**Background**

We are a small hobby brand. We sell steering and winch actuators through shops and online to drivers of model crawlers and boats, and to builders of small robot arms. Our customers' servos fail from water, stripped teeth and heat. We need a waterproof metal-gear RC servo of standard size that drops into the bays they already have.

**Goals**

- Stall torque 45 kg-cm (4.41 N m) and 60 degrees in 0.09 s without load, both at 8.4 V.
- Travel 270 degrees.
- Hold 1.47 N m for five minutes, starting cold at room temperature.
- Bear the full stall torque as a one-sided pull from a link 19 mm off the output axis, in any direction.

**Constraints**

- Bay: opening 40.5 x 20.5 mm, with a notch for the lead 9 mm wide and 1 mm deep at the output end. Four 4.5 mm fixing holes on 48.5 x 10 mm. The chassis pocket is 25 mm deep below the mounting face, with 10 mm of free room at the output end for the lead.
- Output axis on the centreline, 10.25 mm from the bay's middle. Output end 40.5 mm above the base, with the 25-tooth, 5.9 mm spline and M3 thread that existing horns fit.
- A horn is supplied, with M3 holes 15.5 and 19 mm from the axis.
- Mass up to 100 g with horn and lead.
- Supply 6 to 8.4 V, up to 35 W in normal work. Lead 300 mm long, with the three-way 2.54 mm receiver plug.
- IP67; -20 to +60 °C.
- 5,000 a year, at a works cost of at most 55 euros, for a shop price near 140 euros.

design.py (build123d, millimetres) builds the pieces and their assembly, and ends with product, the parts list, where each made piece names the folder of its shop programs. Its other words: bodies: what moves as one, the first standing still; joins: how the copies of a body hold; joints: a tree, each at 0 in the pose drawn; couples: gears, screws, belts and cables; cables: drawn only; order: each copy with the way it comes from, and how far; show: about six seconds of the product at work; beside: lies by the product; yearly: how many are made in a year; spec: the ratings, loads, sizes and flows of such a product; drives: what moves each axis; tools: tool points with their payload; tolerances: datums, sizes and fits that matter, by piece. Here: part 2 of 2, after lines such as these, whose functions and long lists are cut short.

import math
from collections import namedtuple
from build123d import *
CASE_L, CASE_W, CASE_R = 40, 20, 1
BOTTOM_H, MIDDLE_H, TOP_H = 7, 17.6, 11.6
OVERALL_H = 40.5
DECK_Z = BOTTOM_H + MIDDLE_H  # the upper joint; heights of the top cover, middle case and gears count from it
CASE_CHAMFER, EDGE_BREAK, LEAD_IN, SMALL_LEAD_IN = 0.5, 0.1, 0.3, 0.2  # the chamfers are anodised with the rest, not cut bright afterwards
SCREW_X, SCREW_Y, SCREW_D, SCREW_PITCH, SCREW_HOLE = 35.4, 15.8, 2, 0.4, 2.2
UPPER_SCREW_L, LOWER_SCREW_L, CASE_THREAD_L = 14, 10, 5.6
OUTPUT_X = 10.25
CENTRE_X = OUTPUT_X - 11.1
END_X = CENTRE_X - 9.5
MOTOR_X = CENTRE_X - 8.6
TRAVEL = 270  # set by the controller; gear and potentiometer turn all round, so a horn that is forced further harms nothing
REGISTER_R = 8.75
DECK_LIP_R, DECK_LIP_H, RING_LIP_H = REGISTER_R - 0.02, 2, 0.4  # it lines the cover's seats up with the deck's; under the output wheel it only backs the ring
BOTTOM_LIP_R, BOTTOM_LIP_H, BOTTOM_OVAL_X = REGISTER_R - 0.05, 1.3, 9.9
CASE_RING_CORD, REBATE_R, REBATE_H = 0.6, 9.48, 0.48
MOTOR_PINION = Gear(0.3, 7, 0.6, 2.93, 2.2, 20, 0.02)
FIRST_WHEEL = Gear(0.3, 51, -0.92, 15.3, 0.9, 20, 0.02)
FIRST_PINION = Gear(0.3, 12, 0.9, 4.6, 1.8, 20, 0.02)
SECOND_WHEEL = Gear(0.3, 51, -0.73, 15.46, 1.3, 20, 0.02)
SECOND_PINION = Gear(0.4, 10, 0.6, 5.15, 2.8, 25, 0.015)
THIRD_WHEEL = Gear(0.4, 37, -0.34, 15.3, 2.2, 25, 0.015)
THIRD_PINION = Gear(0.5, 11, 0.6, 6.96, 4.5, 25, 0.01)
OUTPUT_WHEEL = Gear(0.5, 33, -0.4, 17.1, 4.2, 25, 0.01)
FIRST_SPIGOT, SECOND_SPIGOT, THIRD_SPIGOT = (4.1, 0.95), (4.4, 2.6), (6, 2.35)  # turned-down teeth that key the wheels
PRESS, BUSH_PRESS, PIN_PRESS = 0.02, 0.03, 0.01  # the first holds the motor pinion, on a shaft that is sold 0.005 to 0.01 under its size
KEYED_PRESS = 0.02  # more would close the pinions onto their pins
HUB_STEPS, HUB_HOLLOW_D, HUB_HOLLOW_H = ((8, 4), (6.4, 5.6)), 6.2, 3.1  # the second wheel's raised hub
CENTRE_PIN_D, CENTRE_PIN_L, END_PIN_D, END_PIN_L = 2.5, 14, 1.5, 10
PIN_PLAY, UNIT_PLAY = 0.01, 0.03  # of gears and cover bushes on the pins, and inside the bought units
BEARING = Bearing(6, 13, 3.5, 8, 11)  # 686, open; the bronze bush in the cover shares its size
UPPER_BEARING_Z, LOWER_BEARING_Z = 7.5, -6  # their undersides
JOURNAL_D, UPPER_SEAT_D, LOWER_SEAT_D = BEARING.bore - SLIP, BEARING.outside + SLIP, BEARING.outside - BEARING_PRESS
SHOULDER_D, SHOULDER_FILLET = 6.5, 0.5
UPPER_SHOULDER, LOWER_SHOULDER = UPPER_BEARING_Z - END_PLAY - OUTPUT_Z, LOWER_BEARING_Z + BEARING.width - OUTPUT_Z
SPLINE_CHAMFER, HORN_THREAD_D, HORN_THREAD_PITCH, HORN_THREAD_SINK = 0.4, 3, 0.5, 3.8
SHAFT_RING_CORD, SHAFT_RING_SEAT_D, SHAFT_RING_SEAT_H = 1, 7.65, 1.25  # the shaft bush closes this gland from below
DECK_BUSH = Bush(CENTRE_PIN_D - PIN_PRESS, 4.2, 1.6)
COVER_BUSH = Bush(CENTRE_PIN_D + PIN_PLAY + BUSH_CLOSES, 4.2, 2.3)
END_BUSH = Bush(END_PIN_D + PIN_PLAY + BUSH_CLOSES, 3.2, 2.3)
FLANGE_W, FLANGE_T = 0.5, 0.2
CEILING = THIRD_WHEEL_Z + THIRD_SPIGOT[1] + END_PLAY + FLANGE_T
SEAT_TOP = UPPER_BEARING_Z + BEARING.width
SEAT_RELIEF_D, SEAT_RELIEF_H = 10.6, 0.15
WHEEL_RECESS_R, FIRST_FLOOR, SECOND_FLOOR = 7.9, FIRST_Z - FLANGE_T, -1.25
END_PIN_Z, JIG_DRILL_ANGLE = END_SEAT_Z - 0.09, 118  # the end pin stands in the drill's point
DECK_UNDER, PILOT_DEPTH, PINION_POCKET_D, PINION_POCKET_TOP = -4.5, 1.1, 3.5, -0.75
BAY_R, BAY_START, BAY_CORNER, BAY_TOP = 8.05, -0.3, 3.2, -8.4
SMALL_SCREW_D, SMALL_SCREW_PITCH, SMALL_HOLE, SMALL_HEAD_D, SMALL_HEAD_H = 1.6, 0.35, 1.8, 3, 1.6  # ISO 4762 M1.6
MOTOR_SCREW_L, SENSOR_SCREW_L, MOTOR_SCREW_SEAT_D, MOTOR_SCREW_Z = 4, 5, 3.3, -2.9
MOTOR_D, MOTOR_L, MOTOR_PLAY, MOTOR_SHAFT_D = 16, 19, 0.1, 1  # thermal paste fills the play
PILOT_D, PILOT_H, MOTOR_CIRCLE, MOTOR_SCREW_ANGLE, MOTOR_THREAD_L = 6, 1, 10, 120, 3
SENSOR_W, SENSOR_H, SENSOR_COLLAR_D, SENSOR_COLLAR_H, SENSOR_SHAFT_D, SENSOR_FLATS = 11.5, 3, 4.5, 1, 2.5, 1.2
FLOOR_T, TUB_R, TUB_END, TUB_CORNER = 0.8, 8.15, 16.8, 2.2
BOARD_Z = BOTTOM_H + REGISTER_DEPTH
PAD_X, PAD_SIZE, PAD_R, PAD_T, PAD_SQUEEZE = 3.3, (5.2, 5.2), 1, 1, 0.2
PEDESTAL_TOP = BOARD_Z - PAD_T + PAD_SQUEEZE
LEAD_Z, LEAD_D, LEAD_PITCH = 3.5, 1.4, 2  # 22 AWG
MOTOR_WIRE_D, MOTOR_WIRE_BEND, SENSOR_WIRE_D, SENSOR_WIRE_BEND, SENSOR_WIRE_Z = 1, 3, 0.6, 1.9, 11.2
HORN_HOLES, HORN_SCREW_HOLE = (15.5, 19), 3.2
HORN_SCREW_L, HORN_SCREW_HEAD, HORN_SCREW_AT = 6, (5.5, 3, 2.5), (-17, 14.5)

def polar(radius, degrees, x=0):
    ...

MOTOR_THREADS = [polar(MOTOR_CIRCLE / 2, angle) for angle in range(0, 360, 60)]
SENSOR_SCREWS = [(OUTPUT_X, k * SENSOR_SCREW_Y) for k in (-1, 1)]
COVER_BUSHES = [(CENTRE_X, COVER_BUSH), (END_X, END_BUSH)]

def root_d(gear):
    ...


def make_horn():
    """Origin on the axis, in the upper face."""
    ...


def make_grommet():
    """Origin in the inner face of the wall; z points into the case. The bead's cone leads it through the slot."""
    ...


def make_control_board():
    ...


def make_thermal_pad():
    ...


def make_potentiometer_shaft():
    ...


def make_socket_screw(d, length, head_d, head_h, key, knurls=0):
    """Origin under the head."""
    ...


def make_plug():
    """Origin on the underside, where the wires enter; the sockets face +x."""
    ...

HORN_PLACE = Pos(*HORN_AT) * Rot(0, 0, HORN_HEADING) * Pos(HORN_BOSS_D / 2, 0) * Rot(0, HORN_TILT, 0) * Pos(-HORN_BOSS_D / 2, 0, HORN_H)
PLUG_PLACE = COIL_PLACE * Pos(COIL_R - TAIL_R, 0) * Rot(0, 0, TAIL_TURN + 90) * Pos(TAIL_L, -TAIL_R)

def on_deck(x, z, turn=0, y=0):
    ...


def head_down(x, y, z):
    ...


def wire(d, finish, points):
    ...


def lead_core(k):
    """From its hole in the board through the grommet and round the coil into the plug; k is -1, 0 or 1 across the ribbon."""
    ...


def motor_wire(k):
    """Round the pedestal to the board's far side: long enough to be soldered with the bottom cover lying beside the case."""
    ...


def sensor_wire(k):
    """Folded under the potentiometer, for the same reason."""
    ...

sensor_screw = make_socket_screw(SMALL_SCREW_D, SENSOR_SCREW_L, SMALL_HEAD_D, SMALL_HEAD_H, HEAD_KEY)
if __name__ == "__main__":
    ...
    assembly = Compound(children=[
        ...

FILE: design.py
        on_deck(OUTPUT_X, BAY_TOP) * make_potentiometer_shaft(),  # Potentiometer shaft-1
        *[head_down(x, y, DECK_Z + BAY_TOP - SENSOR_H) * sensor_screw for x, y in SENSOR_SCREWS],  # Potentiometer screw, thread lock
        Location((0, 0, BOARD_Z)) * make_control_board(),  # Control board-1
        Location((PAD_X, 0, PEDESTAL_TOP)) * make_thermal_pad(),  # Thermal pad-1
        Location(Plane((TUB_END, 0, LEAD_Z), x_dir=(0, 1, 0), z_dir=(-1, 0, 0))) * make_grommet(),  # Cable grommet-1
        HORN_PLACE * make_horn(),  # Horn-1
        head_down(*HORN_SCREW_AT, HORN_SCREW_HEAD[1]) * make_socket_screw(HORN_THREAD_D, HORN_SCREW_L, *HORN_SCREW_HEAD),  # Horn screw-1
        PLUG_PLACE * make_plug(),  # Servo plug-1
    ])

STALL_NM, WORKING_NM, MOTOR_MNM = 4.41, 1.47, 21
MOTOR = f"coreless DC motor 16 x 19, 8.4 V, 39000 rpm, {MOTOR_MNM} mN m and 10.5 A at stall, with built-in suppression"
SENSOR = "servo potentiometer 5 kohm, endless, track of 330 degrees"
BALL_BEARING, CASE_RING = "ball bearing 686, 6 x 13 x 3.5, open, stainless", "O-ring 29.5 x 0.6, NBR"
BLACK, STEEL, RUBBER = "#14171f anodised", "stainless steel", "black rubber"
ABOVE, BELOW = [0, 0, 1], [0, 0, -1]


def made(name, material, finish):
    return {name: {"folder": name.lower().replace(" ", "_"), "material": material, "finish": finish}}


def bought(name, material, finish, grams, **more):
    return {"bought": name, "material": material, "finish": finish, "grams": grams, **more}


def thread(male, d, pitch, start, end):
    return {"male": male, "d": d, "pitch": pitch, "from": start, "to": end}


def case_screw(length, grams):
    return bought(f"knurled socket screw M2 x {length}, stainless A2, with thread lock", "stainless steel 304", STEEL, grams, threads=[thread(True, SCREW_D, SCREW_PITCH, [0, 0, 0], [0, 0, -length])])


def hinge(name, body, x, **more):
    return {"name": name, "type": "hinge", "on": "case", "moves": body, "at": [x, 0, DECK_Z], "axis": ABOVE, **more}


def mesh(follows, drive, its_pinion, wheel, *between):
    return {"follows": follows, "drive": drive, "ratio": -wheel.teeth / its_pinion.teeth, "between": list(between)}


def put(way, travel, *copies):
    return {"put": list(copies), "from": way, "travel": travel}


def copies(name, first, last):
    return [f"{name}-{k}" for k in range(first, last + 1)]


def compound_gear(name, way):
    return {"group": name.lower() + " gear", "steps": [{"put": [f"{name} wheel-1"]}, put(way, 10, f"{name} pinion-1")]}


def seat(x, z, d, size, position=0.02):
    return {"at": [x, 0, z], "d": d, "size": size, "position": position}


def step(x, y, z, place=0.02):
    return {"at": [x, y, z], "place": place}


def oval_ends(radius, start, end, z, size, position=0.05):
    """Both round ends of a lip, register or rebate."""
    return [{"at": [round(v, 3) for v in (*polar(radius, angle, x), z)], "size": size, "position": position} for x, angle in ((start, 180), (end, 70))]


def fitted_oval(radius, start, end, z, size, place):
    """The same with both straight sides."""
    return oval_ends(radius, start, end, z, size, 2 * place) + [step((start + end) / 2, k * radius, z, place) for k in (-1, 1)]


def keyed_wheel(spigot, z):
    """The teeth are hobbed on the broached socket, and run true to it."""
    return {"general": "ISO 2768-fH", "features": [seat(0, z, spigot[0] - KEYED_PRESS, "H7")]}


def ground_pinion(gear, spigot, pin_d):
    bore, length = pin_d + PIN_PLAY, spigot[1] + gear.face
    land = (bore + root_d(gear)) / 4
    return {"general": "ISO 2768-fH", "datums": [[land, 0, 0], [0, 0, length / 2]],
            "features": [seat(0, length / 2, bore, "H6", 0.01), seat(0, spigot[1] / 2, spigot[0], "h5", 0.01), step(land, 0, length, 0.01)]}


def turned_bush(bush):
    land = (bush.seat + FLANGE_W) / 2
    return {"general": "ISO 2768-fH", "datums": [[land, 0, 0]],
            "features": [seat(0, -bush.length / 2, bush.bore, "H6"), seat(0, -bush.length / 2, bush.seat + BUSH_PRESS, "h7"), step(land, 0, FLANGE_T, 0.01)]}


product = {
    "name": "Waterproof metal-gear RC servo, 45 kg-cm, 270 degrees",
    "yearly": 5000,
    "pieces": {
        **made("Top cover", "aluminium 6061-T6", BLACK),
        **made("Middle case", "aluminium 6061-T6", BLACK),
        **made("Bottom cover", "aluminium 6061-T6", BLACK),
        **made("Horn", "aluminium 7075-T6", "#767d92 anodised"),
        **made("Output gear", "stainless steel 420", STEEL),
        **made("Third pinion", "stainless steel 420", STEEL),
        **made("Third wheel", "stainless steel 420", STEEL),
        **made("Second pinion", "stainless steel 420", STEEL),
        **made("Second wheel", "stainless steel 420", STEEL),
        **made("First pinion", "stainless steel 420", STEEL),
        **made("First wheel", "stainless steel 303", STEEL),
        **made("Motor pinion", "brass C360", "brass"),
        **made("Deck bush", "brass C360", "brass"),
        **made("Cover bush", "brass C360", "brass"),
        **made("End bush", "brass C360", "brass"),
        **made("Shaft bush", "bronze CuSn8", "brass"),
        **made("Sensor coupling", "acetal (POM)", "grey plastic"),
        **made("Control board", "FR4", "green plastic"),
        **made("Cable grommet", "rubber NBR", RUBBER),
        **made("Thermal pad", "silicone", "#8fa9c4 plastic"),
        **made("Label", "PET", "#5c6064 plastic"),
        "Motor stator": bought(MOTOR, "steel", "nickel", 16, threads=[thread(False, SMALL_SCREW_D, SMALL_SCREW_PITCH, [x, y, 0], [x, y, -MOTOR_THREAD_L]) for x, y in MOTOR_THREADS]),
        "Motor rotor": bought(MOTOR, "steel", "copper", 2),
        "Potentiometer body": bought(SENSOR, "PBT-GF30", "black plastic", 0.8),
        "Potentiometer shaft": bought(SENSOR, "stainless steel 303", STEEL, 0.25),
        # Shaft bush and lower bearing take 100 N each from the mesh at the rated torque, and 300 N at stall. A one-armed horn adds to that: in its worst direction
        # the bush carries 220 N at the rated torque, and 650 N at stall. The bearing (C0 440 N) gets 400 N at most. It is of 440C, with balls and cage drawn as one band
        **{f"Lower bearing {ring} ring": bought(BALL_BEARING, "stainless steel 420", STEEL, grams) for ring, grams in (("inner", 0.5), ("outer", 1.3))},
        "Centre pin": bought(f"hardened and ground pin {CENTRE_PIN_D} x {CENTRE_PIN_L}, h6", "bearing steel 100Cr6", STEEL, 0.53),
        "End pin": bought(f"hardened and ground pin {END_PIN_D} x {END_PIN_L}, h6", "bearing steel 100Cr6", STEEL, 0.14),
        "Upper case screw": case_screw(UPPER_SCREW_L, 0.4),
        "Lower case screw": case_screw(LOWER_SCREW_L, 0.32),
        "Motor screw, thread lock": {"bought": f"ISO4762 M1.6x{MOTOR_SCREW_L}"},
        "Potentiometer screw, thread lock": {"bought": f"ISO4762 M1.6x{SENSOR_SCREW_L}"},
        "Horn screw": {"bought": f"ISO4762 M3x{HORN_SCREW_L}", "finish": STEEL},
        # The O-rings are drawn free; in their seats they are squeezed by 17 to 20%
        "Shaft O-ring": {"bought": "ORING 6x1", "material": "rubber NBR", "finish": RUBBER},
        "Screw O-ring": {"bought": "ORING 2x0.4", "material": "rubber NBR", "finish": RUBBER},
        "Case O-ring": bought(CASE_RING, "rubber NBR", RUBBER, 0.03),
        "Lower case O-ring": bought(CASE_RING, "rubber NBR", RUBBER, 0.03),
        "Servo plug": bought("JR servo plug, 3 ways, 2.54 mm, on 300 mm of 22 AWG lead", "PA6", "black plastic", 0.5),  # without the lead's 4 g
    },
    "bodies": {
        "case": ["Middle case-1"],
        "output": ["Output gear-1", "Sensor coupling-1", "Lower bearing inner ring-1", "Potentiometer shaft-1"],
        "third gear": ["Third pinion-1", "Third wheel-1"],
        "second gear": ["Second pinion-1", "Second wheel-1"],
        "first gear": ["First pinion-1", "First wheel-1"],
        "rotor": ["Motor rotor-1", "Motor pinion-1"],
    },
    "joins": [
        # The press only centres a wheel: the spigot's teeth carry the torque, and a shoulder and a thrust face trap it
        *[[f"{name} pinion-1", f"{name} wheel-1", "press"] for name in ("First", "Second", "Third")],
        ["Motor pinion-1", "Motor rotor-1", "press"],
        ["Deck bush-1", "Middle case-1", "press"], ["Centre pin-1", "Deck bush-1", "press"], ["End pin-1", "Middle case-1", "press"],
        ["Cover bush-1", "Top cover-1", "press"], ["End bush-1", "Top cover-1", "press"],
        ["Lower bearing outer ring-1", "Middle case-1", "press"], ["Sensor coupling-1", "Output gear-1", "press"],
        # The label is self-adhesive, and so are both faces of the pad.
        ["Label-1", "Top cover-1", "glue"], ["Thermal pad-1", "Bottom cover-1", "glue"], ["Control board-1", "Thermal pad-1", "glue"], ["Cable grommet-1", "Bottom cover-1", "snap"],
    ],
    "joints": [
        hinge("output", "output", OUTPUT_X, range=[-TRAVEL / 2, TRAVEL / 2]),
        hinge("third gear", "third gear", CENTRE_X),
        hinge("second gear", "second gear", END_X),
        hinge("first gear", "first gear", CENTRE_X),
        hinge("rotor", "rotor", MOTOR_X),
    ],
    "couples": [
        mesh("third gear", "output", THIRD_PINION, OUTPUT_WHEEL, "Third pinion-1", "Output gear-1"),
        mesh("second gear", "third gear", SECOND_PINION, THIRD_WHEEL, "Second pinion-1", "Third wheel-1"),
        mesh("first gear", "second gear", FIRST_PINION, SECOND_WHEEL, "First pinion-1", "Second wheel-1"),
        mesh("rotor", "first gear", MOTOR_PINION, FIRST_WHEEL, "Motor pinion-1", "First wheel-1"),
    ],
    # Stall needs 61% of the motor's torque, or 67% of what it gives behind lead and bridge (9.6 A); the train passes about 72% with its grease, and the shaft bush takes up to 0.2 N m.
    # The rated torque is a third of stall, an estimate. As in all such servos it is a duty rating: from cold it is held for six minutes, and without end 0.95 N m.
    "drives": [{"joint": "output", "by": ["Motor stator-1", "Motor rotor-1"], "rated": WORKING_NM, "peak": STALL_NM, "speed": 667, "brake": False}],
    "tools": [{"on": "Output gear-1", "at": [OUTPUT_X, 0, OVERALL_H], "payload_kg": 7.5}],
    # Supply: one rail of 6 to 8.4 V from the model's pack or regulator, by the red and brown cores of the lead: 0.35 A running free, 4.2 A under load, limited to 10 A.
    # The plug is the one that every receiver takes; its contacts bear 3 A without end, so the controller allows more only for seconds.
    # The servo has no fuse or stop button of its own: cutting the supply stops it.
    # Logic: 3.3 V, 10 mA, from the board's regulator. The command pulse comes by the yellow core.
    # Motor: the board's MOSFET bridge, with a gate driver for its upper half and a shunt in its return, by two 24 AWG wires. A thermistor on the board lies at the motor's can.
    # Potentiometer: 3.3 V, wiper to the controller's converter, and ground, by three 30 AWG wires.
    "cables": [
        *[wire(LEAD_D, f"{colour} plastic", lead_core(k)) for k, colour in ((-1, "#5a3420"), (0, "#c8251d"), (1, "#e8b81c"))],
        *[wire(MOTOR_WIRE_D, f"{colour} plastic", motor_wire(k)) for k, colour in enumerate(("black", "red"))],
        *[wire(SENSOR_WIRE_D, f"{colour} plastic", sensor_wire(k)) for k, colour in enumerate(("red", "white", "black"))],
    ],
    "order": [
        {"put": ["Middle case-1"]},
        put(ABOVE, 10, "Deck bush-1", "End pin-1"),
        put(ABOVE, 10, "Lower bearing inner ring-1", "Lower bearing outer ring-1"),
        put(ABOVE, 10, "Centre pin-1"),
        {"group": "motor", "steps": [{"put": ["Motor stator-1", "Motor rotor-1"]}, put(ABOVE, 5, "Motor pinion-1")]},
        put(BELOW, 20, "@motor"),  # with thermal paste round its can
        put(ABOVE, 10, *copies("Motor screw, thread lock", 1, 2)),
        put(BELOW, 26, "Potentiometer body-1", "Potentiometer shaft-1"),  # with its three wires on
        put(BELOW, 20, *copies("Potentiometer screw, thread lock", 1, 2)),
        # Pins, teeth, bearings and shaft seal get a synthetic EP grease with MoS2, NLGI 1, as they go in.
        compound_gear("First", ABOVE),
        put(ABOVE, 15, "@first gear"),
        compound_gear("Second", ABOVE),
        put(ABOVE, 15, "@second gear"),
        {"group": "output gear", "steps": [{"put": ["Output gear-1"]}, put(BELOW, 8, "Sensor coupling-1")]},
        put(ABOVE, 18, "@output gear"),  # with the potentiometer at mid-track
        compound_gear("Third", BELOW),
        put(ABOVE, 16, "@third gear"),
        put(ABOVE, 10, "Shaft bush-1"),
        put(ABOVE, 18, "Case O-ring-1"),
        put(ABOVE, 6, "Shaft O-ring-1"),  # it passes the spline unsqueezed
        {"group": "top cover", "steps": [{"put": ["Top cover-1"]}, put(BELOW, 14, "Cover bush-1", "End bush-1")]},
        put(ABOVE, 18, "@top cover"),
        put(ABOVE, 5, *copies("Screw O-ring", 1, 4)),
        put(ABOVE, 18, *copies("Upper case screw", 1, 4)),  # all case screws to 0.2 N m
        # Lead and motor wires are soldered to the board on the bench, and the lead's cores are bonded into the grommet, which is drawn into its slot from inside.
        {"group": "bottom cover", "steps": [{"put": ["Bottom cover-1"]}, put([-1, 0, 0], 6, "Cable grommet-1"), put(ABOVE, 5, "Thermal pad-1", "Lower case O-ring-1"), put(ABOVE, 5, "Control board-1")]},
        # With this group beside the case, motor and potentiometer are soldered on and the thermistor gets a dab of paste. Closing it presses the board against its ledge.
        put(BELOW, 10, "@bottom cover"),
        put(BELOW, 5, *copies("Screw O-ring", 5, 8)),
        put(BELOW, 14, *copies("Lower case screw", 1, 4)),
        put(ABOVE, 5, "Label-1"),
        put(ABOVE, 10, "Servo plug-1", "Horn-1", "Horn screw-1"),  # the plug's shell clips onto the lead's crimped contacts
    ],
    "beside": ["Horn-1", "Horn screw-1"],
    "show": [{"move": {"output": TRAVEL / 2}, "seconds": 1.2}, {"move": {"output": -TRAVEL / 2}, "seconds": 2}, {"move": {"output": 60}, "seconds": 1.2},
             {"move": {"output": -60}, "seconds": 0.9}, {"move": {"output": 0}, "seconds": 0.7}],
    "tolerances": {
        "Middle case": {"general": "ISO 2768-fH", "datums": [[0, -CASE_W / 2 + LEAD_IN, 0], [OUTPUT_X + LOWER_SEAT_D / 2, 0, LOWER_BEARING_Z + 1], [END_X, 0, END_PIN_Z + 1]],
                        "features": [seat(OUTPUT_X, LOWER_BEARING_Z + 1, LOWER_SEAT_D, "H6"), seat(CENTRE_X, FIRST_FLOOR - 1, DECK_BUSH.seat, "H7"), seat(END_X, END_PIN_Z + 1, END_PIN_D - PIN_PRESS, "JS6"),
                                     seat(MOTOR_X, DECK_UNDER + PILOT_DEPTH / 2, PILOT_D, "H8", 0.04),
                                     *fitted_oval(DECK_LIP_R, -OUTPUT_X, CENTRE_X, DECK_LIP_H / 2, "h7", 0.012),
                                     step(CENTRE_X, DECK_BUSH.seat, FIRST_FLOOR), step(END_X, END_PIN_D, DECK_LIP_H), step(OUTPUT_X + (SEAT_RELIEF_D + LOWER_SEAT_D) / 4, 0, LOWER_BEARING_Z),
                                     *fitted_oval(REGISTER_R, -BOTTOM_OVAL_X, BOTTOM_OVAL_X, BOTTOM_LIP_H - MIDDLE_H, "H9", 0.025),
                                     *oval_ends(REBATE_R, -BOTTOM_OVAL_X, BOTTOM_OVAL_X, REBATE_H / 2 - MIDDLE_H, "H9"),
                                     step(0, CASE_W / 2 - LEAD_IN, -MIDDLE_H), step(0, (REGISTER_R + REBATE_R) / 2, REBATE_H - MIDDLE_H)]},
        "Top cover": {"general": "ISO 2768-fH", "datums": [[0, -CASE_W / 2 + LEAD_IN, 0], [OUTPUT_X, 0, CEILING + 1], [END_X, 0, CEILING + 1]],
                      "features": [seat(OUTPUT_X, CEILING + 1, UPPER_SEAT_D, "H6"), *[seat(x, CEILING + 1, bush.seat, "H7") for x, bush in COVER_BUSHES],
                                   seat(OUTPUT_X, SEAT_TOP + SHAFT_RING_CORD, SHAFT_RING_SEAT_D, "H9", 0.04),
                                   *fitted_oval(REGISTER_R, -OUTPUT_X, CENTRE_X, DECK_LIP_H / 2, "H7", 0.012), *oval_ends(REBATE_R, -OUTPUT_X, OUTPUT_X, REBATE_H / 2, "H9"),
                                   step(OUTPUT_X, UPPER_SEAT_D / 2 + 1, CEILING), step(OUTPUT_X + (SEAT_RELIEF_D + UPPER_SEAT_D) / 4, 0, SEAT_TOP), step(0, (REGISTER_R + REBATE_R) / 2, REBATE_H)]},
        "Bottom cover": {"general": "ISO 2768-fH", "datums": [[0, -CASE_W / 2 + LEAD_IN, BOTTOM_H]],
                         "features": fitted_oval(BOTTOM_LIP_R, -BOTTOM_OVAL_X, BOTTOM_OVAL_X, BOTTOM_H + REBATE_H, "h9", 0.02)},
        "Output gear": {"general": "ISO 2768-fH", "datums": [[(JOURNAL_D + SHOULDER_D) / 4, 0, LOWER_SHOULDER], [JOURNAL_D / 2, 0, LOWER_SHOULDER - 1]],
                        "features": [seat(0, LOWER_SHOULDER - 1, JOURNAL_D, "h5", 0.01), seat(0, UPPER_SHOULDER + 1, JOURNAL_D, "h5", 0.01), step((JOURNAL_D + SHOULDER_D) / 4, 0, UPPER_SHOULDER, 0.01)]},
        "Motor pinion": {"general": "ISO 2768-fH", "features": [seat(0, MOTOR_PINION.face / 2, MOTOR_SHAFT_D - PRESS, "JS6")]},
        "First pinion": ground_pinion(FIRST_PINION, FIRST_SPIGOT, CENTRE_PIN_D),
        "Second pinion": ground_pinion(SECOND_PINION, SECOND_SPIGOT, END_PIN_D),
        "Third pinion": ground_pinion(THIRD_PINION, THIRD_SPIGOT, CENTRE_PIN_D),
        "First wheel": keyed_wheel(FIRST_SPIGOT, FIRST_WHEEL.face / 2),
        "Second wheel": keyed_wheel(SECOND_SPIGOT, HUB_HOLLOW_H + 1),
        "Third wheel": keyed_wheel(THIRD_SPIGOT, THIRD_WHEEL.face / 2),
        "Deck bush": turned_bush(DECK_BUSH),
        "Cover bush": turned_bush(COVER_BUSH),
        "End bush": turned_bush(END_BUSH),
        "Shaft bush": {"general": "ISO 2768-fH", "datums": [[(BEARING.bore + BEARING.outside) / 4, 0, 0]],
                       "features": [seat(0, BEARING.width / 2, BEARING.bore, "H6"), seat(0, BEARING.width / 2, BEARING.outside, "h6"),
                                    step((BEARING.bore + BEARING.outside) / 4, 0, BEARING.width)]},
    },
    # From shunt and thermistor the controller limits the current to 10 A, cuts it to 2 A after 0.6 s of stall, and lowers it as the can nears 85 C; its program is left out
    "spec": {"size": [None, None, OVERALL_H], "grams": 79, "volts": 8.4, "watts": 35, "ip": 67, "celsius": [-20, 60], "mates": [["Output gear-1", "M3"]],
             "loads": [{"joint": "output", "newton_metres": STALL_NM},
                       {"on": "Output gear-1", "newtons": round(1000 * STALL_NM / HORN_HOLES[-1]), "way": [0, 1, 0], "at": [OUTPUT_X, 0, OVERALL_H]}]},
}
